We supply orthopaedic workshops that fit children with arm prostheses from our catalogue. They ask for a powered left hand with a forearm socket that a school-age child can wear every day and that a family can afford to replace as the child grows.

1. Fit a forearm limb 64 mm across at the socket's mouth, tapering to 38 mm at its end, 110 mm further in. Take up 5 mm of change in girth.
2. At most 80 mm across the knuckles, and 170 mm from wrist to longest fingertip with the hand open. At most 350 g worn, without the supply.
3. Each powered fingertip lifts 0.17 kg and presses with at least 2.5 N anywhere in its travel. The hand carries 0.5 kg as a hook and holds a 66 mm drinks can.
4. A free finger closes within 1.5 s.
5. Run from a 5 V USB-A supply in a pocket, drawing at most 6.2 W.
6. A grip stays closed without power. With the supply dead, an adult can open it with no more than 10 N at a fingertip.
7. An open powered fingertip takes a push of 40 N, as when the child leans on it.
8. The wrist is set by the other hand, over at least 150 degrees, in steps of 20 degrees or finer.
9. If the hand is caught, it lets go of the arm at a pull between 100 and 200 N.
10. The child works it without electrodes on the skin.
11. Everyday dry use, with dust and crumbs. A workshop can exchange a broken finger with hand tools.
12. We expect to sell 100 a year. Cost matters a great deal: this belongs at the low end for powered hands. Processes and suppliers are open.

The designer's answer:

**Three drives in a child's palm**

The limb decides where the motors go. It fills the socket for 110 mm, so motors in the forearm, pulling cords, would have to sit beyond its end and push the hand out by at least their own length. They go into the palm, lengthwise.

I take a 10 mm gear motor, 34 mm long, one per finger, at a pitch of 17 mm. A fourth doesn't fit. Under the little finger its lower end would reach 23 mm from the hand's middle, where the palm is only 20 mm wide to that side. So index, middle and ring finger are driven. The little finger is posed by hand and held by O-rings that rub in its hinges, and the thumb is rigid. A can lying against the palm has its middle 49 mm in front of the wrist's axis; the thumb's middle line ends at 58 mm, past it.

Each finger has two segments. A rigid link from a post behind the knuckle bends the outer one as the knuckle closes, and opens it again. A cord would need a return spring that takes part of the motor's torque. The price of the link is leverage. Near straight, the outer joint turns 1.12 times as fast as the knuckle, so the fingertip moves 121 mm per radian; fully closed it moves 84 mm. The brief's 0.17 kg therefore asks 1.67 N x 0.121 m = 0.20 N m at the knuckle.

**A finger that locks, yet gives way**

A 5:1 bevel pair could deliver that torque, but it wouldn't hold. At 90 percent efficiency the motor would have to keep up 0.045 N m, which takes 0.37 A and makes 0.9 W of heat in its 7 ohm winding for as long as the child holds on.

A single-start worm on a 20-tooth wheel of module 0.5 holds by itself. Its lead angle is 5.2 degrees and the friction angle 7.3 degrees at a greased friction of 0.12. The same friction leaves 41 percent efficiency. At 0.34 A the gearhead gives 0.042 N m, within its short-time rating of 0.048, and the knuckle gets 0.042 x 20 x 0.41 = 0.34 N m. The weakest fingertip force is 0.34 / 0.121 = 2.8 N. At 260 rpm the knuckle turns 78 degrees a second, so its 90 degrees take 1.15 s.

A locked worm is also a danger. A 40 N knock at the fingertip would put 40 x 121 / 5 = 970 N on one small tooth, and a dead hand couldn't be opened. So each wheel sits in a slip clutch: two bronze rings wedged on its cones, pressed against steel plates by disc springs with 650 N. It slips at 2 x 0.12 x 650 N x 4.65 mm = 0.73 N m, about twice what the drive can give. That is 6 N at a straight fingertip and 8.6 N at a closed one. If friction falls to 0.09, where the worm still just locks, the clutch holds 0.54 N m; the drive, which then loses less, peaks at 0.43.

A push on an open finger shouldn't reach the clutch at all. The plates have heels that land on the shoulders of the aluminium link post. There 40 N makes 4.7 N m, or about 650 N on 4.4 mm² of contact: 148 MPa, which the aluminium carries, as it yields at about 275.

At clutch slip the worm thrusts with 0.73 N m / 5 mm = 145 N. Two 4 x 9 mm ball bearings in an aluminium housing take this both ways, so the motor doesn't. Housing, worm and motor form a cartridge that is built on the bench and dropped into the palm from the knuckle. One M2.5 screw pins it, at about 50 MPa in shear.

**A wrist that clicks, and lets go**

A disc with 24 radial teeth under the hand stands in a grooved plate inside the socket's collar, giving steps of 15 degrees. A spring presses them together with 30 N, well above the 7 N of the hand and its hook load. On 30 degree flanks at 17.5 mm radius, with a friction of about 0.25, they ride over at about 0.5 N m. A fin stops the turn after 180 degrees, so the leads can't wind up.

The spring rests on a star-cut disc of 0.4 mm stainless sheet, held only by its tongues on the centre screw's head. I expect them to fold at about 140 N. A bulkhead in the socket keeps these parts away from the limb.

The socket is a 2 mm cone, 67 mm wide inside at the mouth and 40 mm at the end, with 113.5 mm to the foam pad. A 7 mm slot lets it close on the limb.

**Making a hundred**

At 100 a year, no mould for the large shapes pays, so palm, cover, segments and socket are printed in ABS. Printing also gives the hollow palm without cores. Pivots and drive bores are reamed afterwards, because a printed hole won't hold the worm's centre distance. Fingers are printed on their backs, so the beads run along them. Only the grip pads are moulded, in rubber, from one small tool. Worms, wheels, bushes and clutch parts are turned; links and plates are cut from sheet.

**Supply and control**

Three motors at their 0.366 A limit, 70 mA for controller and palm sensor and 50 mA for the socket's sensors make 1.22 A, or 6.1 W. An infrared sensor in the palm starts the grip, and two force pads inside the socket command opening. The pads have their own isolated supply from the power bank's second port. The hand's cord is 103 mm long between its strain relief and the tape on the socket, and needs 93 mm at the worst end of the wrist's turn.

**Assembly and service**

The drives go in first, then the fingers, each built whole on the bench: middle, index, ring. The little finger, boards, cover and wrist follow. An index finger comes off after one post screw and its knuckle axle, which an M2 screw draws out. The middle finger's axle is free only once the index is off. The ring finger's lies behind the little finger's root, so cover and little finger come off first.

**Check against the brief**

1. Limb: the bare shell only just clears it, by about 0.1 mm across at a depth of 90 mm; the fit is to be tested. Sensor wires led in through the slot would stand more than 4 mm into the socket, where less than 2 mm is free, and press on the skin. So they leave through a 5 mm hole behind the sensor strip, where its two pads meet, and run outside. The hole takes the backing from 2 mm of each pad's edge. Girth: met by calculation at the strap, where the shell's play of 1.5 mm and the change of 5 mm make 6.5 mm. Missed at the mouth: there the shell has 9.4 mm more girth than the limb, which the slot can't even close, so the cone must be narrower there or lined. The slot gives 7 mm and the strap's holes are 3.5 mm apart, so two holes close it fully; with holes 8 mm apart, the next one would be out of reach. The nearest hole is at most 1.75 mm of girth off, or 0.6 mm across, which a soft limb gives. A lace through the twelve holes beside the slot would set it more finely, but it would run inside, on the skin. Whether the strap closes the socket evenly is to be tested. So is whether the buckle's prong tears the webbing, as only 1.5 mm of it is left between two holes.
2. Met: 70 mm across the knuckles, 154 mm to the fingertip. Mass is estimated at 275 g, and at about 314 g if every print were solid; to be weighed.
3. Lift met, 0.20 of 0.34 N m; press not shown, as 2.8 N at the worst place leaves only 0.3 N for friction in the pivots, which must be worked out and may call for more grip current; hook met with the arm hanging, at 0.17 kg a finger. With the forearm level, the hook load and the hand's weight tip the wrist with about 0.6 N m, and the spring keeps the teeth closed only up to 30 N x 19 mm = 0.57 N m. That falls just short, so a level hook is missed without the guide under 7. With it, that is to be tested, and so is holding the can.
4. Met: 1.15 s, unloaded.
5. Not shown: 6.1 W is nominal, and bridges that limit 2 percent high already draw 6.2 W. Their tolerance must be worked out, and the controller must keep the three motors from peaking together. The prosthesis also takes two of the supply's ports.
6. Opening is still to be proved: the clutch alone takes 6 to 8.6 N, and the pivots' friction may use up the last 1.4 N. It depends on the grease, so each clutch is set on the bench; the pull at a closed fingertip must be measured too, and the clutch nut eased if it passes 10 N. The worm's lock depends on the grease too; whether a grip creeps open when shaken is to be tested.
7. Missed at the wrist; the finger is to be tested. The heels' stop holds, as shown above; the other metal parts must be worked out, first the brass knuckle axle, which its pull thread weakens. The link's pin alone would press on the printed outer segment with about 31 MPa, near what ABS bears, so it sits in two brass bushes, 4 mm across, which bring that down to about 19 MPa. The knuckle's axle takes about 370 N, the heels' push less the link's pull, and presses on the palm's printed lugs with about 25 MPa. The lugs need metal plates for the axles, as two of the axle holes are only 1.7 mm apart, too close for bushes; all sizes are to be worked out. At the wrist the push makes 40 N x 0.15 m = 6 N m, far more than the spring holds, so the hand rocks until its rim bears in the printed collar, and the star-cut disc may fold. It holds only about 140 N x 19 mm = 2.7 N m, so the child could fall. A longer guide must carry all tipping and leave the disc the straight pull; its length is to be worked out, and it mustn't jam the release. Plate, spring and screw fill the collar, so collar and cord must grow with the guide, which sets the hand further out.
8. Met: 180 degrees in steps of 15.
9. Missed while the leads hold; the disc's pull is to be tested with the wrist guide in, and off centre too. After release the hand still hangs on its cord and signal wires, which is a real weakness. Both need connectors outside the hand that pull apart more easily than the disc; their place on the leads is to be worked out with the longer cord.
10. Met in principle; whether a child masters the force pads is to be tested.
11. Dust is to be tested: knuckles and worms are open, which saves seals and width, but if crumbs get into the grease, each knuckle needs a shield. Finger exchange is met, with the detours above.
12. Not costed, so a low price is unproven; parts and work must be priced for 100 a year before release. The three clutches and worm drives are where the money goes.

Two more points stay open: the thumb is spread too far to meet a fingertip, so there is no pinch grip, which I have to put to the buyer, and the wear of the small bronze wheels is still to be tested.

I still have to draw the wrist guide, the lug plates and the leads' connectors; the model below has none of them. All three, and a closer socket mouth, must be in before I release it.

design.py (build123d, millimetres) builds the pieces and their assembly, and ends with product, the parts list, where each made piece names the folder of its shop programs. Its other words: bodies: what moves as one, the first standing still; joins: how the copies of a body hold; joints: a tree, each at 0 in the pose drawn; after: joints that move first; holds_by: the pair that keeps a setting, or hand, or load; flexible: thin and springy; stops: copies that meet at the end of a range; loops: pins that close a linkage; couples: gears, screws, belts and cables; springs: their two ends; cables: drawn only; order: each copy with the way it comes from, and how far; show: about six seconds of the product at work; beside: lies by the product; yearly: how many are made in a year; spec: the ratings, loads, sizes and flows of such a product; turn: leaves its place by turning; drives: what moves each axis; tools: tool points with their payload. Part 1 of 3:

FILE: design.py
"""Printed left hand prosthesis for a child: three worm-driven fingers, a passive little finger and a rigid thumb
on a slotted forearm socket, fed by a power bank."""
import functools
import math

from build123d import *


# Socket. Bearings are degrees about z, from +x.
SOCKET_H, SOCKET_TOP_D, SOCKET_END_D = 150, 44, 71
COLLAR_WALL, SOCKET_WALL = 2.5, 2
BULKHEAD_Z, END_PAD_T, END_PAD_D = 119.5, 6, SOCKET_TOP_D - 2 * SOCKET_WALL - 0.4  # the wall that shuts the wrist off from the limb, and the foam under it
WAIST_Z, WAIST_R = 100, 220  # where the cone runs into the collar, and the radius of that blend
SLOT_BEARING, SLOT_W, SLOT_TOP, SLOT_CORNER = -72, 7, 112, 2.5
CROSS_CUT_L, CROSS_CUT_H = 19, 1.2
LACE_D, LACE_SIDE, LACE_FIRST, LACE_PITCH, LACE_ROWS = 2.2, 12, 11, 17, 6
COLLAR_Z, COLLAR_FREE_BEARING, COLLAR_HOLES, COLLAR_SUNK = 137.5, -43, 5, 0.3  # the first hole stays free
COLLAR_BEARINGS = [COLLAR_FREE_BEARING + k * 360 / COLLAR_HOLES for k in range(COLLAR_HOLES)]

# Wrist coupling, inside the collar
SPIGOT_D, SPIGOT_H = SOCKET_TOP_D - 2 * COLLAR_WALL - 0.4, 4
DISC_T, PLATE_T, ROOF_T, SKIRT_D = 4, 9, 5, 22
WRIST_GAP, WRIST_LIFT = 0.3, 1.2  # the hand stands on its teeth, clear of plate and socket, and lifts so far
WRIST_TURN = (-150, 30)  # half a turn, placed so that the leads swing to either side of their tie
INDEX_TEETH, INDEX_TOOTH_H, INDEX_TOOTH_TIP, INDEX_RAMP, INDEX_TOOTH_FROM = 24, 1.1, 0.3, 30, 16
SPRING_WIRE, SPRING_D, SPRING_COILS, SPRING_FREE, SPRING_FITTED = 1.5, 17, 3, 19, 11.5
PILOT_D, PILOT_H, NUT_DEEP = 12, WRIST_GAP + ROOF_T + SPRING_FITTED, 9
FIN_R, FIN_ARC, FIN_H, FIN_BEARING = 9.8, 40, 2.8, 90  # the stop that keeps the leads from winding up
WRIST_SCREW_R = 10
POCKET_R, POCKET_RIB, POCKET_BOSS_D, SPIGOT_POCKET, PLATE_POCKET = 16.8, 2.4, 8, 5.8, 5.5  # spigot and wrist plate are hollow between ribs
STAR_D, STAR_T, STAR_BORE, STAR_RAYS, STAR_RAY_R, STAR_RAY_W = 30, 0.4, 6.3, 6, 9, 1
STAR_PLAY = 0.2  # round the neck at the pilot's end, and under its shoulder

# Palm: twelve (x, y) round each level, from the thumb's side over the palm to the back; z = 0 at the wrist
WRIST_D, PALM_STEP = 41, 8
PALM_WALL = 2.8
PALM_ROWS = [
    [(-22.5, 4), (-23, -8), (-16, -17), (-6, -20.5), (4, -20), (13.5, -16.5), (19.5, -7), (19.5, 5), (15, 14), (5, 19), (-6, 19), (-16.5, 14)],
    [(-25, 3), (-26, -11), (-19, -21.5), (-8, -24), (2, -21), (12, -21), (20.5, -11), (21, 3), (17, 13), (6, 18), (-6, 18), (-18.5, 13)],
    [(-27.5, 1), (-30, -14), (-23, -27), (-10, -26.5), (1, -18.5), (13, -21.5), (22.5, -14), (23.5, 2), (19, 12), (7, 17), (-7, 17), (-20, 12.5)],
    [(-29.5, -1), (-35, -17), (-26, -29), (-11, -25.5), (1, -16.5), (13, -19.5), (23.5, -15), (25, 1), (20, 12), (7, 16.5), (-8, 16.5), (-21.5, 12)],
    [(-31, -1), (-37, -17), (-28, -25), (-12, -21.5), (0, -15.5), (13, -17.5), (24.5, -15), (26.5, 0), (21, 11), (7, 16), (-9, 16), (-22.5, 11.5)],
    [(-31.5, 0), (-34, -13), (-26, -19), (-13, -17.5), (-1, -15.5), (13, -16.5), (26, -15), (29, -2), (22.5, 10), (7, 15), (-9, 15), (-23, 11)],
    [(-31, 1), (-31, -8), (-25, -14.5), (-14, -15.5), (-2, -15.5), (14, -17), (29, -14.5), (33, -3), (24, 8.5), (7, 13.5), (-9, 13.5), (-23.5, 10)],
    [(-31.5, 3), (-31.5, -6.5), (-26, -14), (-14, -16), (-2, -16), (15, -17), (32, -14.5), (36.5, -3), (25, 7.5), (7, 12.5), (-9, 12.5), (-24, 10.5)],
    [(-32.5, 4), (-32, -6), (-26.5, -13.5), (-14, -16), (-2, -16.5), (16, -16.5), (34, -14.5), (38, -2), (25, 7), (8, 12), (-9, 12), (-24, 11)],
    [(-33, 4), (-32.5, -6), (-26.5, -13.5), (-14, -16), (-2, -16.5), (16, -16.5), (35, -14.5), (39, -2), (25, 7), (8, 12), (-9, 12), (-24, 11)],
    [(-33, 4), (-32.5, -6), (-26.5, -13.5), (-14, -16), (-2, -16.5), (16, -16.5), (35, -14.5), (39, -2), (25, 7), (8, 12), (-9, 12), (-24, 11)],
]
# Digits: (x, y, z, half width, half depth) along the middle line. The thumb reaches past the middle of a 66 mm can
THUMB_ROWS = [(-15, -9, 28, 14, 13), (-23, -16, 29.5, 12.5, 11.5), (-30.5, -26.5, 32, 10, 9.5), (-36, -39, 39, 8.5, 8), (-40, -49.5, 47.5, 8, 7.5), (-42.5, -58, 55.5, 5.8, 5.2)]
THUMB_BLEND = 8
NAIL_AT, NAIL_FACING, NAIL_R = (-44.6, -57.3, 49.1), (-0.66, -0.45, -0.6), 8  # the flat of the thumb nail
FACET_AT, FACET_FACING, FACET_ALONG = (-22, -20.2, 46.8), (0.09, -0.79, 0.61), (0.5, 0.56, 0.65)  # the oval flat on the web of the thumb
FACET_L, FACET_W, FACET_FLANK = 19, 10, [(0, 0), (1.2, 2.4), (5, 4)]  # its flank, as (depth, spread)
PIN_HOLES, PIN_HOLE_D, PIN_HOLE_Y = [(8.5, 61.3), (12.4, 60.7)], 0.8, -15.3  # two pricks below the ring finger: (x, z), and their floor
SEAM_Z, SEAM_H, SEAM_DEEP, SEAM_FROM = 16, 0.6, 0.4, -6  # the line across the heel of the hand

# Knuckles: x, z, fan (degrees toward the little finger), flexion as drawn
KNUCKLE_Y = 1
FINGERS = {"index": (-22, 70, -6, 3), "middle": (-5, 78, -2, 12), "ring": (12, 73, 4, 10)}
OPEN, CLOSED = -8, 82  # knuckle travel, from the line of the palm
FINGER_W, NOTCH_W, NOTCH_FLOOR = 13, 13.4, -5.5
LUG_TOPS = [73, 82.5, 82.5, 78.5]  # the four lugs beside and between the fingers
LUG_EDGE_X, LUG_EDGE_R, LUG_EDGE_Y = -33, 3.5, (-10.5, 5.5)  # the lug on the thumb's side: its rounded top, and its ends
LUG_ARCH = [(-19, -17), (-14.5, -5.5), (-9, -0.9), (-2, 0), (3.5, -1.3), (7, -5.5), (14, -17)]  # (y, z from the top)

# Finger linkage, as (y, z): from the knuckle, the link's end from the middle joint
MIDDLE_JOINT, ANCHOR, LINK_END = (4, 25), (4.5, 7.2), (-7.8, 3)
LINK_L = math.dist(ANCHOR, (MIDDLE_JOINT[0] + LINK_END[0], MIDDLE_JOINT[1] + LINK_END[1]))
LINK_T, LINK_W, LINK_EYE_R, LINK_SLOT = 2.5, 3, 2.4, 2.8
LINK_KNEE, LINK_KNEE_R = (5, -1.5), 10  # it bends round the worm wheel
TANG_W, FORK_W = 7, 7.4
PRESS, METAL_PRESS, RUN = 0.03, 0.02, 0.03  # a pivot's holes are reamed so much under its pin where plastic or metal holds it, and over it where they turn
LINK_PIN_D, LINK_PIN_CHAMFER = 2.5, 0.2
PIN_BUSH_D = 4  # two bushes spread the pin's load on the printed outer segment
KNUCKLE_D, KNUCKLE_L, KNUCKLE_HEAD_D, KNUCKLE_HEAD_H, KNUCKLE_CHAMFER = 3, 18.5, 4.2, 0.8, 0.3
KNUCKLE_SEAT, KNUCKLE_MOUTH, PULL_THREAD_D, PULL_THREAD_L = 9.4, 11.5, 2, 3.5  # from the middle of the finger; an M2 screw draws the axle out
KNUCKLE_BORES = {"index": KNUCKLE_L + 0.5, "middle": KNUCKLE_L + 2, "ring": KNUCKLE_L + 2}  # blind, through, through
AXLE_HOLE, AXLE_L, AXLE_CHAMFER = 3.5, 10.5, 0.2
AXLE_D = AXLE_HOLE - RUN

# Link post, behind the knuckle; its tongue lies in a pocket in the back of the hand, and its shoulders on the notch's floor
POST_R, POST_FRONT, POST_BACK, SHOULDER_W = 3.1, 5.6, 10.4, 12
POST_FOOT, POST_SCREW_Z, POST_SLOT_FLOOR, POST_PLAY, POST_LEAD_IN_L = -13.3, -9.8, 3.5, 0.15, 5.6

# First segment
FIRST_FRONT, FIRST_BACK, FIRST_ROUND_Y, FIRST_CORNER = -6.8, 7.5, -0.8, 2.5
HUB_R, EAR_R = 5.2, 3.5
SPANNER_ROOM_D = 12.4  # round the clutch's head and nut, for an 8 mm socket wrench
HEEL_BACK, HEEL_FOOT, HEEL_TOP, HEEL_CORNER = 9, -1.4, 4.5, 0.4  # the heel's foot meets the open stop
CHEEK = [(0, 5), (-5.2, 5), (-8, 10), (-8, 24), (-4, 29), (0.6, 33), (2.2, 32), (3, 27), (8, 23), (8, 1), (0, 1)]
HEEL = [(4, HEEL_FOOT + 0.3), (HEEL_BACK - 1, HEEL_FOOT + 0.3), (HEEL_BACK, HEEL_FOOT + 1.3), (HEEL_BACK, HEEL_TOP), (6.5, 12), (4, 12)]
CHEEK_FRONT = -5.3  # a flat in place of a feather edge
BRIDGE_Z, BRIDGE_INSIDE = (11, 13.5), -4.3
BACK_WALL_Z, BACK_WALL_INSIDE = (15, 20.6), 6.1
PIN_ACCESS_D, PIN_ACCESS_BEND = 2.7, 55  # the link's pin passes this hole when the middle joint is bent so far

# Slip clutch, across the finger from its middle; on each side a hub of the wheel, a friction ring, a plate, a pair of disc springs, and the bolt's head or the nut
WHEEL_T, CLUTCH_PLATE_T, PLATE_PLAY, CLUTCH_BORE, PLATE_EYE_R = 3, 0.8, 0.1, 5, 2.7
HUB_D, HUB_L, HUB_ANGLE = 8, 1.4, 30  # the cones on the wheel that carry the rings
LINING_D, LINING_TRACK_D, LINING_BORE, LINING_T, LINING_RELIEF, LINING_CHAMFER = 10.2, 8.4, 6.2, 1.9, 0.3, (0.45, 0.8)  # its chamfer clears the worm
LINING_FROM = FORK_W / 2 - LINING_T
CLUTCH_PLATE = [(0, 0), (-5, 1.3), (1.4, 25.7), (6.65, 24.6), (4.7, 12.3), (HEEL_BACK, HEEL_TOP - 1), (HEEL_BACK, HEEL_FOOT), (0, HEEL_FOOT)]
PLATE_WINDOWS = [((0.9, 8.8), 4), ((1.8, 14.3), 3), ((2.7, 19.2), 2.4)]  # centre and diameter
CLUTCH_FACE, CLUTCH_END = FORK_W / 2 + CLUTCH_PLATE_T, NOTCH_W / 2 - 0.1
CLUTCH_AF, CLUTCH_SHANK_D, CLUTCH_THREAD_L, CLUTCH_PITCH, FINE_THREAD, CROWN_ANGLE = 8, 4.98, 1.9, 0.35, 0.5, 15
DISC_SPRING_D, DISC_SPRING_BORE, DISC_SPRING_T, DISC_SPRING_CONE, DISC_SPRINGS = 10, 5.2, 0.5, 0.25, 2  # DIN 2093 A 10, nested; the two pairs work in series
DISC_SPRING_TRAVEL, DISC_SPRING_FORCE = 0.19, 325
GREASED = 0.12  # friction of bronze on hard steel, in the clutch and on the worm, which locks itself down to 0.09
CLUTCH_HEAD = CLUTCH_FACE + DISC_SPRINGS * DISC_SPRING_T + DISC_SPRING_CONE - DISC_SPRING_TRAVEL
CLUTCH_SLIP = 2 * GREASED * DISC_SPRINGS * DISC_SPRING_FORCE * (LINING_D + LINING_TRACK_D) / 4000  # N m

# Outer segment and its pad, from the middle joint
OUTER_ROWS = [(0, -3.5, -6, 6.5, 8.4), (0, -3.8, 5, 6.5, 8.2), (0, -4.6, 15, 6.5, 7.5), (0, -6.4, 26, 6.3, 6.6), (0, -11.8, 36.5, 5.3, 5), (0, -17, 44, 4.4, 4.2)]
OUTER_W, OUTER_FULLNESS, TANG_TOP, TANG_R = 11, 2.4, 14, 3.5
TANG = [(0, -3.5), (-8, -0.6), (-13, 1.5), (-13, TANG_TOP), (2.5, TANG_TOP), (3.5, 0)]
LINK_POCKET = [(-14, 5.7), (-6.6, 5.7), (-3, 1.6), (-2.8, -0.5), (-1.9, -2.1), (1.5, -5), (1.5, -6), (-14, -6)]
LAND, LAND_R = [(-10.5, -2), (-11.3, 25), (-24, 51)], 12  # the face that the pad lies on
PAD_W, PAD_T, PAD_Z = 5.5, 1, (6, 45)
STUD_D, STUD_H, STUD_PITCH, STUD_SIDE, STUD_ROWS = 0.9, 0.35, 3.2, 1.6, 11

# Worm drive, z from the knuckle
MODULE, WHEEL_TEETH, PRESSURE_ANGLE, BACKLASH = 0.5, 20, 20, 0.02
WHEEL_WRAP = 0.85  # the flanks stand back a little toward the faces, so that their edges don't bear
WORM_PITCH_D, WORM_LEAD = 5.5, math.pi * MODULE
WORM_D, WORM_ROOT_D = WORM_PITCH_D + 2 * MODULE, WORM_PITCH_D - 2.5 * MODULE
WORM_GAP_ROOT = WORM_LEAD / 2 + BACKLASH - 2.5 * MODULE * math.tan(math.radians(PRESSURE_ANGLE))
WHEEL_R = MODULE * WHEEL_TEETH / 2
WHEEL_ROOM_R, WHEEL_RIM_R, THROAT_R = WHEEL_R + MODULE + 0.3, WHEEL_R + MODULE + 0.15, WORM_PITCH_D / 2 - MODULE  # the rim rises on both sides of the throat
HELIX = math.degrees(math.atan(MODULE / WORM_PITCH_D))
WORM_Y = -WHEEL_R - WORM_PITCH_D / 2
WORM_TOP, THREAD_END, WORM_CHAMFER = 2.6, -5.6, 0.55
BEARING_BORE, BEARING_D, BEARING_W, BEARING_SPACE = 4, 9, 4, 3  # two 684ZZ
RING_INNER_D, RING_OUTER_BORE = 5.6, 5.9  # balls and shields between the rings
BEARING_Z = THREAD_END - 2 * BEARING_W - BEARING_SPACE
SPACER_D, WORM_NUT_AF, WORM_NUT_H, WORM_NUT_LAND = 5.4, 5.5, 2.4, 0.3
WORM_END, WORM_SHANK_D, WORM_SHANK_CHAMFER, WORM_NUT_THREAD_L = -20.3, BEARING_BORE - 0.005, 0.3, 4.5
COUPLING_W, COUPLING_L, COUPLING_CORNER, COUPLING_DEEP, COUPLING_PILOT_D, COUPLING_PILOT_L = 1.35, 2.3, 0.5, 3, 1.3, 4  # the slot for the shaft's flats
DRIVE_BORE, HOUSING_D, HOUSING_MOUTH_D, HOUSING_LAND_D, HOUSING_HOLE, LEAD_IN = 12, 11.98, 10, 7.6, 2.55, 0.3
FLANGE_D, FLANGE_TOP, FLANGE_ROOM_D, FLANGE_ROOM_DEEP = HOUSING_MOUTH_D - 0.03, -17, 7.5, 2.5
MOTOR_D, MOTOR_L, GEARHEAD_L, MOTOR_Z, MOTOR_WAY_D = 10, 34, 16, -25.5, 10.4
NOSE_D, NOSE_L, NOSE_THREAD_L, DRIVE_SCREW_Z = 5.5, 1.6, 2.35, -21.9  # the gearhead's mounting thread, M5.5 x 0.5
VOLTS, MOTOR_OHMS, MOTOR_RPM = 5, 7, 260
MOTOR_RATED, MOTOR_CONSTANT = 0.048, 0.123  # at the gearhead's shaft: N m for the second or two of a stroke, and N m an ampere
LIMIT_OHMS, BRIDGE_REFERENCE, BRIDGE_MIRROR = 6800, 0.51, 205e-6  # the bridge chops when its mirrored current drops the reference across this resistor
LIMIT_AMPS, GRIP_AMPS = BRIDGE_REFERENCE / (BRIDGE_MIRROR * LIMIT_OHMS), 0.34  # the bridge's limit, and where the controller ends a grip
WORM_EFFICIENCY = math.tan(math.radians(HELIX)) / math.tan(math.radians(HELIX) + math.atan(GREASED / math.cos(math.radians(PRESSURE_ANGLE))))
SHAFT_D, SHAFT_L, SHAFT_AF, SHAFT_FLAT_L, TERMINAL_X, TERMINAL_L = 2, 8, 1.3, 3.5, 2.5, 1.5

# Little finger
LITTLE_AT, LITTLE_FAN, LITTLE_L, LITTLE_BENT = (28.5, -6.5, 68.5), 10, 22, 50
ROOT_AT, ROOT_LEAN, ROOT_BACK, ROOT_WALL_H, ROOT_SEAM = (20.2, 0, 51), 6, 1.4, 14.5, 0.3
ROOT_WALL_W, ROOT_WALL_FLARE = 8.3, 13  # the blunt edge of the wall behind the root
ROOT_EAR_R, ROOT_SIDE, ROOT_EAR_CHAMFER, ROOT_SLOT_W, ROOT_SLOT_FLOOR = 9.7, 7.3, 1.8, 6.8, -6.4
ROOT_X, ROOT_Z = (20.7, 36.9), (50.5, 79)  # flats that blunt its four corners
ROOT_SCREWS = [(24.3, 53.7), (25.2, 58.5)]  # (x, z)
BARREL_R, BARREL_W, SHOULDER_Z, LITTLE_R = 6, 6.5, 10, 6
STOP_LUG_R, STOP_LUG_W, STOP_LUG_T, STOP_LUG_RAMP, LITTLE_TRAVEL = 7.6, 4.4, 1.8, (4.4, 3.9), 90
STOP_DIP = math.degrees(math.asin(-ROOT_SLOT_FLOOR / math.hypot(STOP_LUG_R, STOP_LUG_T / 2)) - math.atan(STOP_LUG_T / 2 / STOP_LUG_R))
STOP_LUG_BEARINGS = (180 + STOP_DIP - LITTLE_TRAVEL, -STOP_DIP)
TONGUE_R, TONGUE_W, HEEL_Y, HEEL_Z, CUP_RIM = 4, 3.6, 5, -1.5, 2.5
PIVOT_D, MIDDLE_FORK_W, FORK_FLARE = 2, TONGUE_W + 0.4, 0.3  # a pin stands fast in the ears, and the finger turns on it
O_RING_BORE, O_RING_CORD, O_RING_ROOM, O_RING_SEAT_D = 3, 1.5, 1.2, 6.2  # on each side of both hinges an O-ring, squeezed 20%, rubs on the ear
LITTLE_PINS = {"knuckle": (-6.1, 12), "middle": (-5.7, 10)}  # start and length
LITTLE_ROWS = [(0, 0, 0, 5.9, 5.9), (0, 0, 7, 5.6, 5.5), (0, -1.2, 14, 5, 4.9), (0, -4.5, 20, 4.4, 4.2), (0, -8, 24.5, 3.9, 3.8)]

# Inside the palm, as (x, z)
BAY_BOTTOM, BAY_TOP = 5, 55
BAY = [(-19.5, BAY_BOTTOM), (15.5, BAY_BOTTOM), (19, 16), (21, 30), (21, 44), (17, 50), (17, BAY_TOP), (-25, BAY_TOP), (-25, 48), (-21, 11)]
BAY_FLOOR, COVER_SEAT, COVER_WALL, COVER_GAP = -9, 4.2, 1.8, 0.15
DECK_Y, DECK_EDGE = 1.7, [(60, 45.5), (2.5, 45.5), (2.5, 50.5), (-11.5, 50.5), (-11.5, 42.5), (-60, 42.5)]  # the block that holds the drives
BRACKET_Y, HOLLOW_Y = -1.3, -2.5  # bosses end above the motors, and the hollow widens under the rim
COVER_Z, COVER_STEP = (3, 61), (-16.5, 57.5)
COVER = [(-28.3, 44), (-24.2, 16), (-20.6, COVER_Z[0]), (25, COVER_Z[0]), (25, 38), (29, COVER_Z[1] - 4), (29, COVER_Z[1]), (COVER_STEP[0], COVER_Z[1]), COVER_STEP, (-28.8, COVER_STEP[1])]
COVER_SCREWS, COVER_SCREW_SEAT, BOSS_D = [(-14.5, 7.5), (11.5, 7.5), (-12, 57), (3.3, 57)], 10, 6
COLLAR_D, COLLAR_BORE, COLLAR_H = 5, 3.4, 1.2  # on each boss, to locate the cover
SENSOR_AT, SENSOR_W, SENSOR_H, SENSOR_Y, SENSOR_LEDGE = (-3, 61.5), 3.4, 6, (-15.7, -13.5), 0.3
WIRE_GROOVE_W, WIRE_GROOVE_Y, WIRE_GROOVE_END = 2, -14.1, 36

# Boards. The carrier board's x runs along the controller, down toward its plug.
BOARD_AT, BOARD_Y, BOARD_TURN, BOARD_T = (-2.3, 34.8), 3, 45, 1
BOARD_OUTLINE = [(-19.5, 11), (14, 11), (18, 17), (20, 30), (20, 43), (16, 49), (16, 53.5), (-23, 53.5), (-23, 41), (-19.5, 37)]
BOARD_SCREWS = [(-16.5, 21), (17, 27), (3.5, 50)]
CONTROLLER_L, CONTROLLER_W, CONTROLLER_T, CONTROLLER_PINS, CONTROLLER_ROW = 33, 18, 1.6, 12, 7.62
HEADER_PITCH, HEADER_BAR, HEADER_HOLE = 2.54, 2.5, 1
DRIVER_W, DRIVER_L, DRIVER_T, DRIVER_ROW, DRIVER_PINS = 9.8, 10, 1, -3.7, 7
FINE_PITCH, FINE_BAR, FINE_HOLE = 1.27, 1.5, 0.65
DRIVERS = [-6, 4.2, 14.4]  # in a row under the carrier board
MOTOR_SOCKETS = [(-15, 14.3), (-9, 14.3), (-3, 14.3)]  # (x, z), on top of the board
SUPPLY_SOCKET, SENSOR_SOCKET = (20, 8.5, 0), (1, 13, -90)  # x, y and turn on the board
FLAT_PITCH, FLAT_L, FLAT_H = 1.2, 4.5, 1.55  # Molex Pico-EZmate
SIGNAL_SOCKET = (10, -13.3)  # on the board
SIGNAL_SLOT_W, SIGNAL_SLOT_H, SIGNAL_MOUTH_Z = 4.6, 4.5, 29.5
GROMMET_D, GROMMET_BORE, GROMMET_L, GROMMET_FROM = 4, 1.8, 6, 9.5  # the cover squeezes it onto the signal wires
CORD_H, ANCHOR_FROM, ANCHOR_L, ANCHOR_W, BULKHEAD_T = 5.5, 23, 2.5, 7, 1.4  # the block on the cord's strain relief, and the cover's pocket for it
RELIEF_GRIP_W, RELIEF_GRIP_H = 8.3, 4.4  # the square grip on its upper side
RELIEF_W, RELIEF_FOOT, RELIEF_D, RELIEF_L, RELIEF_MOUTH, CORE_SLOT_W = 4.6, 8, (4.2, 3.4), 6.5, 27.5, 3
MICRO_W, MICRO_H, MICRO_L = 6.85, 1.8, 5.5  # USB micro-B shell
PLUG_GRIP = 0.03  # how much a socket's springs pinch its plug
USB_A_W, USB_A_H, USB_A_L = 12, 4.5, 12  # USB-A shell

# Strap, in its own axes: x toward the slot
STRAP_AT, STRAP_BEARING, STRAP_TILT = (1.4, 0, 75), -67, 7  # it lies flat against the back of the cone
STRAP_W, STRAP_T, STRAP_R, STRAP_HOLE_D, STRAP_HOLE_PITCH = 16, 1, 26.5, 2, 3.5  # two holes close the socket's slot
BUCKLE_BAR, BUCKLE_NOSE, BUCKLE_WIRE, PRONG_D = -65, -32, 2, 1.2  # bearings of its two bars
FOLD_R, FOLD_FLAT = 1.05, 1.5
PRONG = [(6, -1.5), (1.8, -1.3), (0, 0), (-0.9, 1.7), (-3, 2.4)]  # along the tail and out of it, from its hole
# The sewn fold, the band and the tail, as (length,) or (angle, inner radius)
STRAP_PATH = [(-62, 25.2), (FOLD_FLAT,), (-180, FOLD_R), (FOLD_FLAT,), (323, STRAP_R), (22,), (85, 4.5), (7.5,)]
RING_WIRE, RING_PLAY = 1.6, 0.7
KEEPER_BEARING, KEEPER_LEAN, KEEPER_W = -75, 54, 8
RING_BEARING, RING_LEAN, RING_W = -87, -30, 6.5
POD_BEARING, POD_L, POD_Z, POD_IN, POD_FACE, POD_LID_T = 89, 26, (-7, 12), 26, 32.4, 1.8
POD_FLOOR, POD_WALL, POD_BAY_TOP, POD_SCREWS, POD_PORT = 28.7, 1.6, 6, [(-9.5, 9), (9.5, 9)], (0, 0.5)
POD_MODULE_H = 6.5
FORCE_BEARING, FORCE_Z, FORCE_D, FORCE_T = -25, (40, 54), 13, 1.2
FORCE_HOLE_D, FORCE_WIRE_Z = 5, (48.4, 45.9)  # the hole in the shell behind the strip: signal wires above, supply wires below

# Supply and leads
BANK_BEARING, BANK_AT, BANK_W, BANK_L, BANK_H, BANK_R = 20, (234.5, -52), 65, 118, 19, 7.5
BANK_LAMP = (21.5, 45, 18, 2)  # x, y, length, width
BANK_WALL, BANK_PORTS = 1, (-17, 19)
CORD_D, WIRE_D, LEAD_D, CORE_D = 2.6, 1.1, 0.7, 0.9
SIGNAL_D = 0.8  # the thickest wire that a JST SH contact takes
COIL_AT, COIL_R, COIL_TIE_BEARING, COIL_Z = (121, 13), 35, 142, 2.3
TIE_WIRE, TIE_TURNS, TIE_PITCH = 0.9, 3, 2.2
TAPE_FROM, TAPE_TO = (14.2, -30.2, 82.7), (4.4, -31.1, 58.6)  # the taped leads lie on the strap
TAPE_W, TAPE_H, TAPE_CORNER = 2 * CORD_D + 1.3, CORD_D + 2 * WIRE_D + 0.9, 1.7
BINDING_D, BINDINGS = 0.5, (13.5, 25.5)  # two turns of thread, down the tape; the upper one is stitched to the strap and takes a pull on the leads
SLEEVES = [((33.3, 7.5, 163), (38, 6.4, 152.5)), ((22.3, -26.3, 94.8), (16.4, -28.3, 86.8)), ((-22, -24, 49.5), (-26.5, -15, 54.5))]
SLEEVE_L = 10

# Fasteners
M2_CLEAR, M2_HEAD_BORE, M2_SINK, M2_INSERT_D = 2.2, 4.3, 4.5, 3
M2_5_CLEAR, M2_5_SINK = 2.7, 5.7
M3_CLEAR, M3_SINK, M3_INSERT_D = 3.4, 6.8, 4
M4_CLEAR, M4_NUT_AF, M4_NUT_H, M4_LOCK_D, M4_LOCK_H = 4.3, 7, 3.2, 6.6, 5

UP = (Align.CENTER, Align.CENTER, Align.MIN)
DOWN = (Align.CENTER, Align.CENTER, Align.MAX)
FAR = 60  # how far a cut runs out


# Places

def polar(r, bearing):
    return r * math.cos(math.radians(bearing)), r * math.sin(math.radians(bearing))


def turned(point, angle):
    return polar(math.hypot(*point), math.degrees(math.atan2(point[1], point[0])) + angle)


def bearing_of(start, end):
    return math.degrees(math.atan2(end[1] - start[1], end[0] - start[0]))


def linkage(flexion):
    """Bend of the middle joint and bearing of the link, at a flexion of the knuckle."""
    joint, arm = turned(MIDDLE_JOINT, flexion), math.hypot(*LINK_END)
    span = math.dist(joint, ANCHOR)
    arm_bearing = bearing_of(joint, ANCHOR) - math.degrees(math.acos((arm**2 + span**2 - LINK_L**2) / (2 * arm * span)))
    end = [a + b for a, b in zip(joint, polar(arm, arm_bearing))]
    return (arm_bearing - bearing_of((0, 0), LINK_END) - flexion + 180) % 360 - 180, bearing_of(ANCHOR, end)


def back_at(y):
    """A plane that faces the back of the hand; its y runs down the palm."""
    return Plane((0, y, 0), x_dir=(1, 0, 0), z_dir=(0, 1, 0))


def on_back(points, y):
    return [Pos(x, y, z) * Rot(-90, 0, 0) for x, z in points]


def radial(bearing, r, z):
    return Rot(0, 0, bearing) * Pos(r, 0, z) * Rot(0, 90, 0)


def socket_r(z):
    return max(SOCKET_END_D - (SOCKET_END_D - SOCKET_TOP_D) * z / WAIST_Z, SOCKET_TOP_D) / 2


def on_board(point):
    """A place (x, z) of the palm in the carrier board's axes."""
    return turned((point[0] - BOARD_AT[0], BOARD_AT[1] - point[1]), -BOARD_TURN)


ACROSS, OVER = Plane.YZ.location, Rot(180, 0, 0)  # they turn a piece's z to lie across the hand, and upside down
HAND = Pos(0, 0, SOCKET_H + WRIST_GAP)
KNUCKLES = {name: Pos(x, KNUCKLE_Y, z) * Rot(0, fan, 0) for name, (x, z, fan, _) in FINGERS.items()}
DRIVES = {name: at * Pos(0, WORM_Y, 0) for name, at in KNUCKLES.items()}
DRIVE_SCREWS = [at * Pos(0, DECK_Y - KNUCKLE_Y, DRIVE_SCREW_Z) * Rot(-90, 0, 0) for at in KNUCKLES.values()]
POST_SCREW = Pos(0, POST_BACK, POST_SCREW_Z) * Rot(-90, 0, 0)
POST_INSERTS = [at * POST_SCREW * Pos(0, 0, POST_FRONT - POST_BACK) for at in KNUCKLES.values()]
LITTLE = Pos(*LITTLE_AT) * Rot(0, LITTLE_FAN, 0)
LITTLE_ROOT_BORE = (LITTLE * Pos(-8, 0, 0) * Rot(0, -90, 0), 14)  # mouth and depth
LITTLE_MIDDLE_BORE = (Pos(-LITTLE_R - 0.2, 0, LITTLE_L) * Rot(0, -90, 0), 10.7)
ROOT = Pos(*ROOT_AT) * Rot(0, ROOT_LEAN, 0)
BOARD = on_back([BOARD_AT], BOARD_Y)[0] * Rot(0, 0, BOARD_TURN)
PORT_Z = CONTROLLER_T + 1.3
STRAP = Rot(0, 0, STRAP_BEARING) * Pos(*STRAP_AT) * Rot(0, STRAP_TILT, 0)
POD = STRAP * Rot(0, 0, POD_BEARING)
BANK = Rot(0, 0, BANK_BEARING) * Pos(*BANK_AT, 0)
WRIST_SCREWS = [polar(WRIST_SCREW_R, 30 + 120 * k) for k in range(3)]


# Sculpted bodies

def ring(points):
    return Wire([Edge.make_spline([Vector(p) for p in points], periodic=True, parameters=list(range(len(points) + 1)))])


def digit(rows, across=(1, 0, 0), fullness=2):
    """A finger or thumb: oval sections along its middle line, closed by a dome."""
    spine = Edge.make_spline([Vector(row[:3]) for row in rows])
    run = [sum(math.dist(a[:3], b[:3]) for a, b in zip(rows[:k], rows[1:])) for k in range(len(rows))]
    size = Edge.make_spline([Vector(s, *row[3:]) for s, row in zip(run, rows)])
    steps = round(run[-1] / 2.5)
    cuts = [(spine @ t, spine % t, (size @ t).Y, (size @ t).Z, 2 + (fullness - 2) * (1 - t**3)) for t in (k / steps for k in range(steps + 1))]
    at, way, wide, deep, _ = cuts[-1]
    cuts += [(at + way * polar(deep, a)[1], way, polar(wide, a)[0], polar(deep, a)[0], 2) for a in (20, 38, 54, 68, 78, 86)]
    sections = []
    for at, way, wide, deep, power in cuts:
        plane = Plane(at, x_dir=Vector(across) - way * way.dot(Vector(across)), z_dir=way)
        unit = [[math.copysign(abs(v) ** (2 / power), v) for v in polar(1, 90 + 30 * k)] for k in range(12)]
        sections.append(ring([plane.from_local_coords((wide * u, deep * v, 0)) for u, v in unit]))
    return Solid.make_loft(sections)


@functools.cache
def palm_body(wall=0):
    """The palm without its thumb, or the room inside a wall, lofted through the rows and three levels between each two of them."""
    rows = [[polar(WRIST_D / 2, 165 + 30 * k) for k in range(12)], *PALM_ROWS]
    rows = [[Vector(x, y, k * PALM_STEP) for x, y in row[-2:] + row[:-2]] for k, row in enumerate(rows)]
    rows = [[at + Vector(0, 0, wall).cross((row[(k + 1) % 12] - row[k - 1]).normalized()) for k, at in enumerate(row)] for row in rows]
    for _ in range(2):
        ends = [[a * 2 - b for a, b in zip(rows[0], rows[1])], *rows, [a * 2 - b for a, b in zip(rows[-1], rows[-2])]]
        halves = [[((b + c) * 9 - a - d) / 16 for a, b, c, d in zip(*ends[k:k + 4])] for k in range(len(rows) - 1)]
        rows = [row for pair in zip(rows, halves) for row in pair] + rows[-1:]
    return Solid.make_loft([ring(row) for row in rows])


def slab(outline, y0, y1, inset=0):
    """An outline (x, z) of the palm, drawn out from y0 to y1."""
    with BuildPart() as block:
        with BuildSketch(back_at(y0)):
            Polygon(*[(x, -z) for x, z in outline[::-1]], align=None)
            if inset:
                offset(amount=-inset)
        extrude(amount=y1 - y0, dir=(0, 1, 0))
    return block.part


def web(outline, width, circles=()):
    """An outline (y, z) with round ends ((y, z), r), drawn out across the hand."""
    with BuildPart() as block:
        with BuildSketch(Plane.YZ):
            if outline:
                area = sum(a[0] * b[1] - a[1] * b[0] for a, b in zip(outline, outline[1:] + outline[:1]))
                Polygon(*outline[::1 if area > 0 else -1], align=None)
            for at, r in circles:
                with Locations(at):
                    Circle(r)
        extrude(amount=width / 2, both=True)
    return block.part


def drilled(d, depth):
    """The room that a drill leaves, from z = 0 down."""
    with BuildPart() as hole:
        with BuildSketch(Plane.XZ):
            Polygon((0, 0), (0, -depth - 0.3 * d), (d / 2, -depth), (d / 2, 0), align=None)
        revolve(axis=Axis.Z)
    return hole.part


def hexagon(af, low, high):
    """A head or nut, chamfered on top."""
    corner, land = af / 2 / math.cos(math.radians(30)) + 0.1, af / 2 - 0.1
    with BuildPart() as block:
        with BuildSketch(Plane.XZ):
            Polygon((0, low), (corner, low), (corner, high - (corner - land) * math.tan(math.radians(CROWN_ANGLE))), (land, high), (0, high), align=None)
        revolve(axis=Axis.Z)
        with BuildSketch(Plane.XY.offset(low)):
            RegularPolygon(af / 2, 6, major_radius=False)
        extrude(amount=high - low, mode=Mode.INTERSECT)
    return block.part


def pockets(bosses, boss_d, deep):
    """The room between the ribs of a round plate, up from z = 0: a rib runs from the middle through each boss to the rim."""
    with BuildPart() as room:
        with BuildSketch():
            Circle(POCKET_R)
            for at in bosses:
                Rectangle(FAR, POCKET_RIB, rotation=bearing_of((0, 0), at), align=(Align.MIN, Align.CENTER), mode=Mode.SUBTRACT)
            with Locations(*bosses):
                Circle(boss_d / 2, mode=Mode.SUBTRACT)
        extrude(amount=deep)
    return room.part


def knuckle_crown():
    """What is taken off the top of the palm, round the four arched lugs."""
    edges = [-FAR, *(x for x, *_ in FINGERS.values()), FAR]
    with BuildPart() as crown:
        with Locations((0, 0, 58)):
            Box(2 * FAR - 20, FAR, FAR, align=UP)
        for left, right, top in zip(edges, edges[1:], LUG_TOPS):
            with BuildSketch(Plane.YZ.offset(left)):
                with BuildLine():
                    arch = Spline(*[(y, top + z) for y, z in LUG_ARCH])
                    Polyline(arch @ 1, (FAR, (arch @ 1).Y), (FAR, 0), (-FAR, 0), (-FAR, (arch @ 0).Y), arch @ 0)
                make_face()
            extrude(amount=right - left, dir=(1, 0, 0), mode=Mode.SUBTRACT)
        with BuildSketch(Plane.XZ):
            with Locations((LUG_EDGE_X + LUG_EDGE_R, LUG_TOPS[0] + 0.1 - LUG_EDGE_R)):
                Rectangle(10, 10, align=(Align.MAX, Align.MIN))
                Circle(LUG_EDGE_R, mode=Mode.SUBTRACT)
        extrude(amount=FAR, both=True)
        for knuckle in KNUCKLES.values():
            with Locations(knuckle * Pos(0, 0, NOTCH_FLOOR)):
                Box(NOTCH_W, 2 * FAR, 20, align=DOWN, mode=Mode.SUBTRACT)
                Box(NOTCH_W, FAR, 25, align=UP)
        for y, side in zip(LUG_EDGE_Y, (Align.MAX, Align.MIN)):
            with Locations(KNUCKLES["index"] * Pos(0, y - KNUCKLE_Y, NOTCH_FLOOR)):
                Box(NOTCH_W, 10, 20, align=(Align.MAX, side, Align.MIN))
    return crown.part


def arch(start, length, wide, low=0):
    """A shape along the cord's axis, in the board's axes: round above the axis, with upright sides down to z = low."""
    with BuildPart() as block:
        with BuildSketch(Plane.YZ.offset(start)):
            with Locations((0, CORD_H)):
                Circle(wide / 2)
                Rectangle(wide, CORD_H - low, align=(Align.CENTER, Align.MAX))
        extrude(amount=length)
    return block.part


def palm_hollow():
    """The room under the deck, which runs on into the ball of the thumb."""
    with BuildPart() as hollow:
        add(palm_body(PALM_WALL))
        add(digit([(*row[:3], row[3] - PALM_WALL, row[4] - PALM_WALL) for row in THUMB_ROWS[:4]], across=(1, -1, 0)))
        split(bisect_by=back_at(HOLLOW_Y), keep=Keep.BOTTOM)
        add(slab(BAY, BAY_FLOOR, FAR))
        add(slab([(-FAR, BAY_BOTTOM), (FAR, BAY_BOTTOM), *DECK_EDGE], -FAR, FAR), mode=Mode.INTERSECT)
    return hollow.part


def heel_seam():
    """A shallow groove from the ball of the thumb round to the cover."""
    with BuildPart() as seam:
        with Locations((SEAM_FROM, COVER_SEAT, SEAM_Z)):
            Box(FAR, FAR, SEAM_H, align=(Align.MIN, Align.MAX, Align.MIN))
        add(palm_body(SEAM_DEEP), mode=Mode.SUBTRACT)
    return seam.part


def lead_ways():
    """The cover's pocket and slots for the cord's strain relief, and its slot for the signal wires."""
    with BuildPart() as ways:
        with Locations(BOARD):
            add([arch(ANCHOR_FROM - 0.1, ANCHOR_L + 0.2, ANCHOR_W + 0.1), arch(ANCHOR_FROM, FAR, RELIEF_W + 0.2), arch(ANCHOR_FROM, -2 * BULKHEAD_T, CORE_SLOT_W)])
        with Locations(BOARD * Pos(RELIEF_MOUTH, 0, 0)):
            Box(FAR, RELIEF_GRIP_W + 0.2, CORD_H + ANCHOR_W, align=(Align.MIN, Align.MAX, Align.MIN))
        with Locations(BOARD * Pos(*SIGNAL_SOCKET, 0)):
            Box(FAR, SIGNAL_SLOT_W, SIGNAL_SLOT_H, align=(Align.MIN, Align.CENTER, Align.MIN))
        with Locations((0, BOARD_Y, SIGNAL_MOUTH_Z)):
            Box(FAR, SIGNAL_SLOT_H, SIGNAL_SLOT_W + 1, align=(Align.MIN, Align.MIN, Align.CENTER))
    return ways.part


# The hand

def pivot_mouths():
    """Where the knuckle axles go in: index and middle from the thumb's side, ring from the other."""
    return {name: at * Rot(0, 90 if name == "ring" else -90, 0) for name, at in KNUCKLES.items()}

@functools.cache
def make_palm():
    with BuildPart() as palm:
        add(palm_body())
        add(digit(THUMB_ROWS, across=(1, -1, 0)))
        fillet([e for e in palm.edges() if e.length > 70 and e.bounding_box().max.X < 0 and e.center().Y > -35 and e.is_closed], THUMB_BLEND)
        with Locations(Plane(NAIL_AT, z_dir=NAIL_FACING)):
            Cylinder(NAIL_R, NAIL_R, align=UP, mode=Mode.SUBTRACT)
        facet = Plane(FACET_AT, z_dir=FACET_FACING, x_dir=Vector(FACET_FACING).cross(Vector(FACET_ALONG)))
        for deep, flank in FACET_FLANK:
            with BuildSketch(facet.offset(-deep)):
                Ellipse(FACET_W / 2 + flank, FACET_L / 2 + flank)
        loft()
        add(heel_seam(), mode=Mode.SUBTRACT)
        Cylinder(SPIGOT_D / 2, SPIGOT_H, align=DOWN)
        chamfer(palm.edges().group_by(Axis.Z)[0], 0.5)
        add(Pos(0, 0, -SPIGOT_H) * pockets(WRIST_SCREWS, POCKET_BOSS_D, SPIGOT_POCKET), mode=Mode.SUBTRACT)
        add(knuckle_crown(), mode=Mode.SUBTRACT)
        with Locations(ROOT):  # seat of the little finger's root
            with Locations((0, ROOT_BACK, 0)):
                Box(FAR, FAR, FAR, align=(Align.MIN, Align.MAX, Align.MIN), mode=Mode.SUBTRACT)
            with Locations((0, 0, ROOT_WALL_H)):
                Box(FAR, FAR, FAR, align=Align.MIN, mode=Mode.SUBTRACT)
            with Locations(Pos(ROOT_WALL_W, 0, 0) * Rot(0, ROOT_WALL_FLARE, 0)):
                Box(FAR, FAR, FAR, align=Align.MIN, mode=Mode.SUBTRACT)
        add(slab([(-FAR, COVER_Z[0]), (FAR, COVER_Z[0]), (FAR, COVER_Z[1]), *COVER[-3:-1], (-FAR, COVER_STEP[1])], COVER_SEAT, FAR), mode=Mode.SUBTRACT)
        add(slab(BAY, DECK_Y, FAR), mode=Mode.SUBTRACT)
        add(palm_hollow(), mode=Mode.SUBTRACT)
        for places, y, to_wall in ((COVER_SCREWS, COVER_SEAT, (0, 0, 180, 180)), (BOARD_SCREWS, BOARD_Y, (90, -90, None))):  # bosses, all but the last webbed to the nearest wall
            for at, turn in zip(on_back(places, y), to_wall):
                with Locations(at * Rot(0, 0, turn or 0)):
                    Cylinder(BOSS_D / 2, y - BRACKET_Y, align=DOWN)
                    if turn is not None:
                        Box(BOSS_D, BOSS_D if turn else BOSS_D / 2, y - BRACKET_Y, align=(Align.CENTER, Align.MIN, Align.MAX))
        with Locations(*on_back(COVER_SCREWS, COVER_SEAT)):
            Cone(COLLAR_D / 2, COLLAR_D / 2 - 0.2, COLLAR_H, align=UP)
            Cylinder(COLLAR_BORE / 2, COLLAR_H, align=UP, mode=Mode.SUBTRACT)
        for name, mouth in pivot_mouths().items():
            with Locations(DRIVES[name] * Pos(0, 0, NOTCH_FLOOR)):  # the drive's bore, with its lead-in and its ledge
                Cylinder(DRIVE_BORE / 2, NOTCH_FLOOR - MOTOR_Z, align=DOWN, mode=Mode.SUBTRACT)
                Cone(DRIVE_BORE / 2 - 0.5, DRIVE_BORE / 2 + 0.5, 1, align=DOWN, mode=Mode.SUBTRACT)
                Cylinder(MOTOR_WAY_D / 2, NOTCH_FLOOR - MOTOR_Z + MOTOR_L + 1, align=DOWN, mode=Mode.SUBTRACT)
            with Locations(KNUCKLES[name] * Pos(0, WORM_Y, -WHEEL_ROOM_R)):  # channel under the wheel
                Box(WHEEL_T + 0.6, FAR, 1, align=(Align.CENTER, Align.MIN, Align.MIN), mode=Mode.SUBTRACT)
            with Locations(KNUCKLES[name] * Pos(0, POST_FRONT, POST_FOOT - POST_PLAY)):  # pocket for the post's tongue
                Box(TANG_W + 2 * POST_PLAY, 10, 10, align=(Align.CENTER, Align.MIN, Align.MIN), mode=Mode.SUBTRACT)
            with Locations(KNUCKLES[name] * Pos(0, POST_FRONT, POST_FOOT)):  # the tongue's seat runs on into the cover's recess
                Box(TANG_W, POST_FRONT, POST_SCREW_Z - POST_FOOT, align=(Align.CENTER, Align.MAX, Align.MIN))
            with Locations(mouth * Pos(0, 0, KNUCKLE_SEAT)):
                Cylinder(KNUCKLE_HEAD_D / 2 + 0.15, KNUCKLE_MOUTH - KNUCKLE_SEAT, align=UP, mode=Mode.SUBTRACT)
                add(drilled(KNUCKLE_D - PRESS, KNUCKLE_BORES[name]), mode=Mode.SUBTRACT)
        with Locations(*DRIVE_SCREWS):
            Cylinder(M2_5_CLEAR / 2, 4, align=DOWN, mode=Mode.SUBTRACT)
            Cone(0, M2_5_SINK / 2, M2_5_SINK / 2, align=DOWN, mode=Mode.SUBTRACT)
            Cylinder(M2_5_SINK / 2, COVER_SEAT - DECK_Y, align=UP, mode=Mode.SUBTRACT)
        for room, depth in ((0.1, -5), (0.1 - SENSOR_LEDGE, 2)):  # the sensor's seat, and behind it the hole that its plug passes
            with BuildSketch(back_at(SENSOR_Y[1])):
                with Locations((SENSOR_AT[0], -SENSOR_AT[1])):
                    Ellipse(SENSOR_W / 2 + room, SENSOR_H / 2 + room)
            extrude(amount=depth, mode=Mode.SUBTRACT)
        with Locations((SENSOR_AT[0], WIRE_GROOVE_Y, SENSOR_AT[1])):  # groove for the sensor's lead
            Box(WIRE_GROOVE_W, 3, SENSOR_AT[1] - WIRE_GROOVE_END, align=(Align.CENTER, Align.MIN, Align.MAX), mode=Mode.SUBTRACT)
        with Locations(*on_back(PIN_HOLES, PIN_HOLE_Y)):
            Cylinder(PIN_HOLE_D / 2, 5, align=DOWN, mode=Mode.SUBTRACT)
        with Locations(*on_back(COVER_SCREWS, COVER_SEAT), *POST_INSERTS):
            Cylinder(M2_INSERT_D / 2, 4.8, align=DOWN, mode=Mode.SUBTRACT)
        with Locations(*on_back(BOARD_SCREWS, BOARD_Y)):
            Cylinder(M2_INSERT_D / 2, 3.6, align=DOWN, mode=Mode.SUBTRACT)
        with Locations(*on_back(ROOT_SCREWS, COVER_SEAT)):
            Cylinder(M2_CLEAR / 2, 4, align=DOWN, mode=Mode.SUBTRACT)
            Cone(0, M2_SINK / 2, M2_SINK / 2, align=DOWN, mode=Mode.SUBTRACT)
        with Locations(*[(x, y, -SPIGOT_H) for x, y in WRIST_SCREWS]):
            Cylinder(M3_INSERT_D / 2, 5.4, align=UP, mode=Mode.SUBTRACT)
    return palm.part


def make_back_cover():
    with BuildPart() as hollow:
        add(palm_body(COVER_WALL))
        add(slab(BAY, 0, FAR, inset=0.3), mode=Mode.INTERSECT)
        with Locations(*on_back(COVER_SCREWS, COVER_SEAT)):
            Cylinder(BOSS_D / 2 + 0.5, FAR, mode=Mode.SUBTRACT)
        with Locations(BOARD * Pos(ANCHOR_FROM - BULKHEAD_T, 0, 0)):  # bulkhead round the strain relief
            Box(FAR, ANCHOR_W + 2 * BULKHEAD_T, FAR, align=(Align.MIN, Align.CENTER, Align.CENTER), mode=Mode.SUBTRACT)
    with BuildPart() as cover:
        add(palm_body())
        add(slab(COVER, COVER_SEAT, FAR, inset=COVER_GAP), mode=Mode.INTERSECT)
        add(hollow.part, mode=Mode.SUBTRACT)
        add(lead_ways(), mode=Mode.SUBTRACT)
        with Locations(*[at * Pos(0, 0, POST_FOOT - COVER_GAP) for at in KNUCKLES.values()]):  # notches round the posts' tongues
            Box(TANG_W + 2 * (POST_PLAY + COVER_GAP), FAR, 10, align=UP, mode=Mode.SUBTRACT)
        with Locations(*on_back(COVER_SCREWS, COVER_SCREW_SEAT)):
            Cylinder(M2_CLEAR / 2, 10, align=DOWN, mode=Mode.SUBTRACT)
            Cylinder(M2_HEAD_BORE / 2, 15, align=UP, mode=Mode.SUBTRACT)
        with Locations(*on_back(COVER_SCREWS, COVER_SEAT)):
            Cylinder(COLLAR_D / 2 + COVER_GAP, COLLAR_H + COVER_GAP, align=UP, mode=Mode.SUBTRACT)
    return cover.part


# A driven finger

def clutch_plate_outline(room=0):
    with BuildSketch() as outline:
        Polygon(*CLUTCH_PLATE[::-1], align=None)
        fillet(outline.vertices().group_by(Axis.X)[-1], HEEL_CORNER)
        Circle(HUB_R)
        with Locations(MIDDLE_JOINT):
            Circle(PLATE_EYE_R)
        if room:
            offset(amount=room)
    return outline.sketch


def make_first_segment():
    """A shell round the two clutch plates, which slide into its cheeks from the knuckle's end."""
    with BuildPart() as fork:  # the room between the cheeks
        Box(FORK_W, FAR, 2 * FAR)
        with Locations((0, CHEEK_FRONT, 0)):
            Box(FINGER_W, 3, 2 * FAR, align=(Align.CENTER, Align.MAX, Align.CENTER))
        for (z0, z1), y, side in ((BRIDGE_Z, BRIDGE_INSIDE, Align.MAX), (BACK_WALL_Z, BACK_WALL_INSIDE, Align.MIN)):
            with Locations((0, y, z0)):
                Box(FINGER_W, 5, z1 - z0, align=(Align.CENTER, side, Align.MIN), mode=Mode.SUBTRACT)
        add(web([], FAR, [((0, 0), SPANNER_ROOM_D / 2)]))
        for x in (FORK_W / 2, -CLUTCH_FACE - PLATE_PLAY):
            extrude(Plane.YZ.offset(x) * clutch_plate_outline(PLATE_PLAY), amount=CLUTCH_PLATE_T + PLATE_PLAY)
        add(web([(0, HEEL_FOOT), (FAR, HEEL_FOOT), (FAR, HEEL_TOP + 2), (0, HEEL_TOP + 2)], 2 * (CLUTCH_FACE + PLATE_PLAY)))
    with BuildPart() as first:
        with BuildSketch(Plane.XY.offset(-HUB_R)) as section:
            with BuildLine():
                half = FINGER_W / 2
                EllipticalCenterArc((0, FIRST_ROUND_Y), half, FIRST_ROUND_Y - FIRST_FRONT, start_angle=180, arc_size=180)
                Polyline((half, FIRST_ROUND_Y), (half, FIRST_BACK), (-half, FIRST_BACK), (-half, FIRST_ROUND_Y))
            make_face()
            fillet(section.vertices().group_by(Axis.Y)[-1], FIRST_CORNER)
        extrude(amount=FAR)
        add(web(CHEEK, FAR), mode=Mode.INTERSECT)
        add(web(HEEL, FINGER_W))
        add(web([], FINGER_W, [(MIDDLE_JOINT, EAR_R - 0.05)]))
        add(fork.part, mode=Mode.SUBTRACT)
        link_pin = tuple(a + b for a, b in zip(MIDDLE_JOINT, turned(LINK_END, PIN_ACCESS_BEND)))
        for at, d in ((MIDDLE_JOINT, AXLE_HOLE), (link_pin, PIN_ACCESS_D)):
            add(web([], FAR, [(at, d / 2)]), mode=Mode.SUBTRACT)
        with Locations(*[Pos(side * half, *MIDDLE_JOINT) * Rot(0, side * 90, 0) for side in (1, -1)]):
            Cone(0, M2_SINK / 2, M2_SINK / 2, align=DOWN, mode=Mode.SUBTRACT)
    return first.part


def before_land(lift=0):
    """All that lies on the palm side of the pad's land, or of a face that much above it."""
    line = [(y - lift, z) for y, z in LAND]
    with BuildPart() as room:
        with BuildSketch(Plane.YZ):
            with BuildLine():
                FilletPolyline(*line, radius=LAND_R)
                Polyline(line[-1], (-FAR, line[-1][1]), (-FAR, line[0][1]), line[0])
            make_face()
        extrude(amount=FINGER_W, both=True)
    return room.part


def make_outer_segment():
    with BuildPart() as keep:
        with Locations((0, 0, TANG_TOP)):
            Box(OUTER_W, FAR, FAR, align=UP)
        add(web(TANG, TANG_W, [((0, 0), TANG_R)]))
    with BuildPart() as outer:
        add(digit(OUTER_ROWS, fullness=OUTER_FULLNESS))
        add(keep.part, mode=Mode.INTERSECT)
        add(web([(-10, 0.8), (-8, -0.6), (0, -TANG_R), (0, 4), (-10, 4)], TANG_W, [((0, 0), TANG_R)]))
        add(before_land(), mode=Mode.SUBTRACT)
        add(web(LINK_POCKET, LINK_SLOT), mode=Mode.SUBTRACT)
        add(web([], FAR, [((0, 0), AXLE_HOLE / 2), (LINK_END, (PIN_BUSH_D - PRESS) / 2)]), mode=Mode.SUBTRACT)
    return outer.part


def make_grip_pad():
    low, high = PAD_Z
    with BuildPart() as studs:
        with BuildSketch(Plane.XZ):
            with Locations((0, (low + high) / 2)):
                with GridLocations(2 * STUD_SIDE, STUD_PITCH, 2, STUD_ROWS):
                    Circle(STUD_D / 2)
                with GridLocations(1, STUD_PITCH, 1, STUD_ROWS + 1):
                    Circle(STUD_D / 2)
        extrude(amount=FAR / 2)
        add(before_land(PAD_T + STUD_H), mode=Mode.SUBTRACT)
    with BuildPart() as pad:
        with BuildSketch(Plane.XZ):
            with Locations((0, (low + high) / 2)):
                SlotOverall(high - low, PAD_W, rotation=90)
        extrude(amount=FAR / 2)
        add(before_land(PAD_T), mode=Mode.SUBTRACT)
        add(studs.part)
        add(before_land(), mode=Mode.INTERSECT)
    return pad.part


def link_outline():
    with BuildSketch() as outline:
        with BuildLine(mode=Mode.PRIVATE):
            spine = FilletPolyline((0, 0), LINK_KNEE, (LINK_L, 0), radius=LINK_KNEE_R)
        SlotArc(spine, LINK_W)
        with Locations((0, 0), (LINK_L, 0)):
            Circle(LINK_EYE_R)
    return outline.sketch


def make_link():
    with BuildPart() as link:
        extrude(link_outline(), amount=LINK_T / 2, both=True)
        with Locations((0, 0), (LINK_L, 0)):
            Hole((LINK_PIN_D + RUN) / 2)
    return link.part


def make_link_pin():
    with BuildPart() as pin:
        Cylinder(LINK_PIN_D / 2, TANG_W)
        chamfer(pin.edges().filter_by(GeomType.CIRCLE), LINK_PIN_CHAMFER)
    return pin.part


def make_pin_bush():
    """One on each side of the link's slot in the outer segment."""
    return washer(PIN_BUSH_D, LINK_PIN_D - METAL_PRESS, 0, (TANG_W - LINK_SLOT) / 2)


def post_outline():
    span = math.dist(ANCHOR, (POST_BACK, 0))
    touch = polar(POST_R, bearing_of(ANCHOR, (POST_BACK, 0)) + math.degrees(math.acos(POST_R / span)))
    with BuildSketch() as outline:
        Polygon((POST_FRONT, POST_FOOT), (POST_BACK, POST_FOOT), (POST_BACK, 0), (ANCHOR[0] + touch[0], ANCHOR[1] + touch[1]), ANCHOR, (0, 0), (POST_FRONT, 0), align=None)
        with Locations(ANCHOR):
            Circle(POST_R)
        Circle(WHEEL_ROOM_R, mode=Mode.SUBTRACT)
    return outline.sketch


def post_shoulder():
    """Its upper face lies flat against the heel of an open finger's clutch plate."""
    (y0, z0), (y1, z1) = [turned((y, HEEL_FOOT), OPEN - 0.3) for y in (0, HEEL_BACK)]
    return [(POST_FRONT, NOTCH_FLOOR), (POST_BACK, NOTCH_FLOOR), *[(y, z0 + (z1 - z0) * (y - y0) / (y1 - y0)) for y in (POST_BACK, POST_FRONT)]]


def make_link_post():
    """It anchors the link, and its two shoulders stop the heels of the clutch plates: a push on the open finger is carried from the one to the other in metal."""
    with BuildPart() as post:
        extrude(Plane.YZ * post_outline(), amount=TANG_W / 2, both=True)
        add(web(post_shoulder(), SHOULDER_W))
        with Locations((0, 0, POST_SLOT_FLOOR)):
            Box(LINK_SLOT, FAR, FAR, align=UP, mode=Mode.SUBTRACT)
        with Locations(*[(side * TANG_W / 2, POST_FRONT, POST_FOOT) for side in (1, -1)]):  # lead-in on the tongue
            Box(LEAD_IN * math.sqrt(2), LEAD_IN * math.sqrt(2), POST_LEAD_IN_L, rotation=(0, 0, 45), align=UP, mode=Mode.SUBTRACT)
        add(web([], FAR, [(ANCHOR, (LINK_PIN_D - METAL_PRESS) / 2)]), mode=Mode.SUBTRACT)
        with Locations(POST_SCREW):
            CounterSinkHole(M2_CLEAR / 2, M2_SINK / 2, counter_sink_angle=90)
    return post.part


def make_knuckle_axle():
    with BuildPart() as axle:
        Cylinder(KNUCKLE_D / 2, KNUCKLE_L, align=DOWN)
        chamfer(axle.edges().group_by(Axis.Z)[0], KNUCKLE_CHAMFER)
        Cylinder(KNUCKLE_HEAD_D / 2, KNUCKLE_HEAD_H, align=UP)
        with Locations((0, 0, KNUCKLE_HEAD_H)):
            Cylinder(PULL_THREAD_D / 2, PULL_THREAD_L, align=DOWN, mode=Mode.SUBTRACT)  # M2
            add(drilled(PULL_THREAD_D - 0.4, PULL_THREAD_L + 1), mode=Mode.SUBTRACT)
    return axle.part


def make_axle():
    with BuildPart() as axle:
        Cylinder(AXLE_D / 2, AXLE_L)
        chamfer(axle.edges().filter_by(GeomType.CIRCLE), AXLE_CHAMFER)
        Hole(1)  # M2
    return axle.part
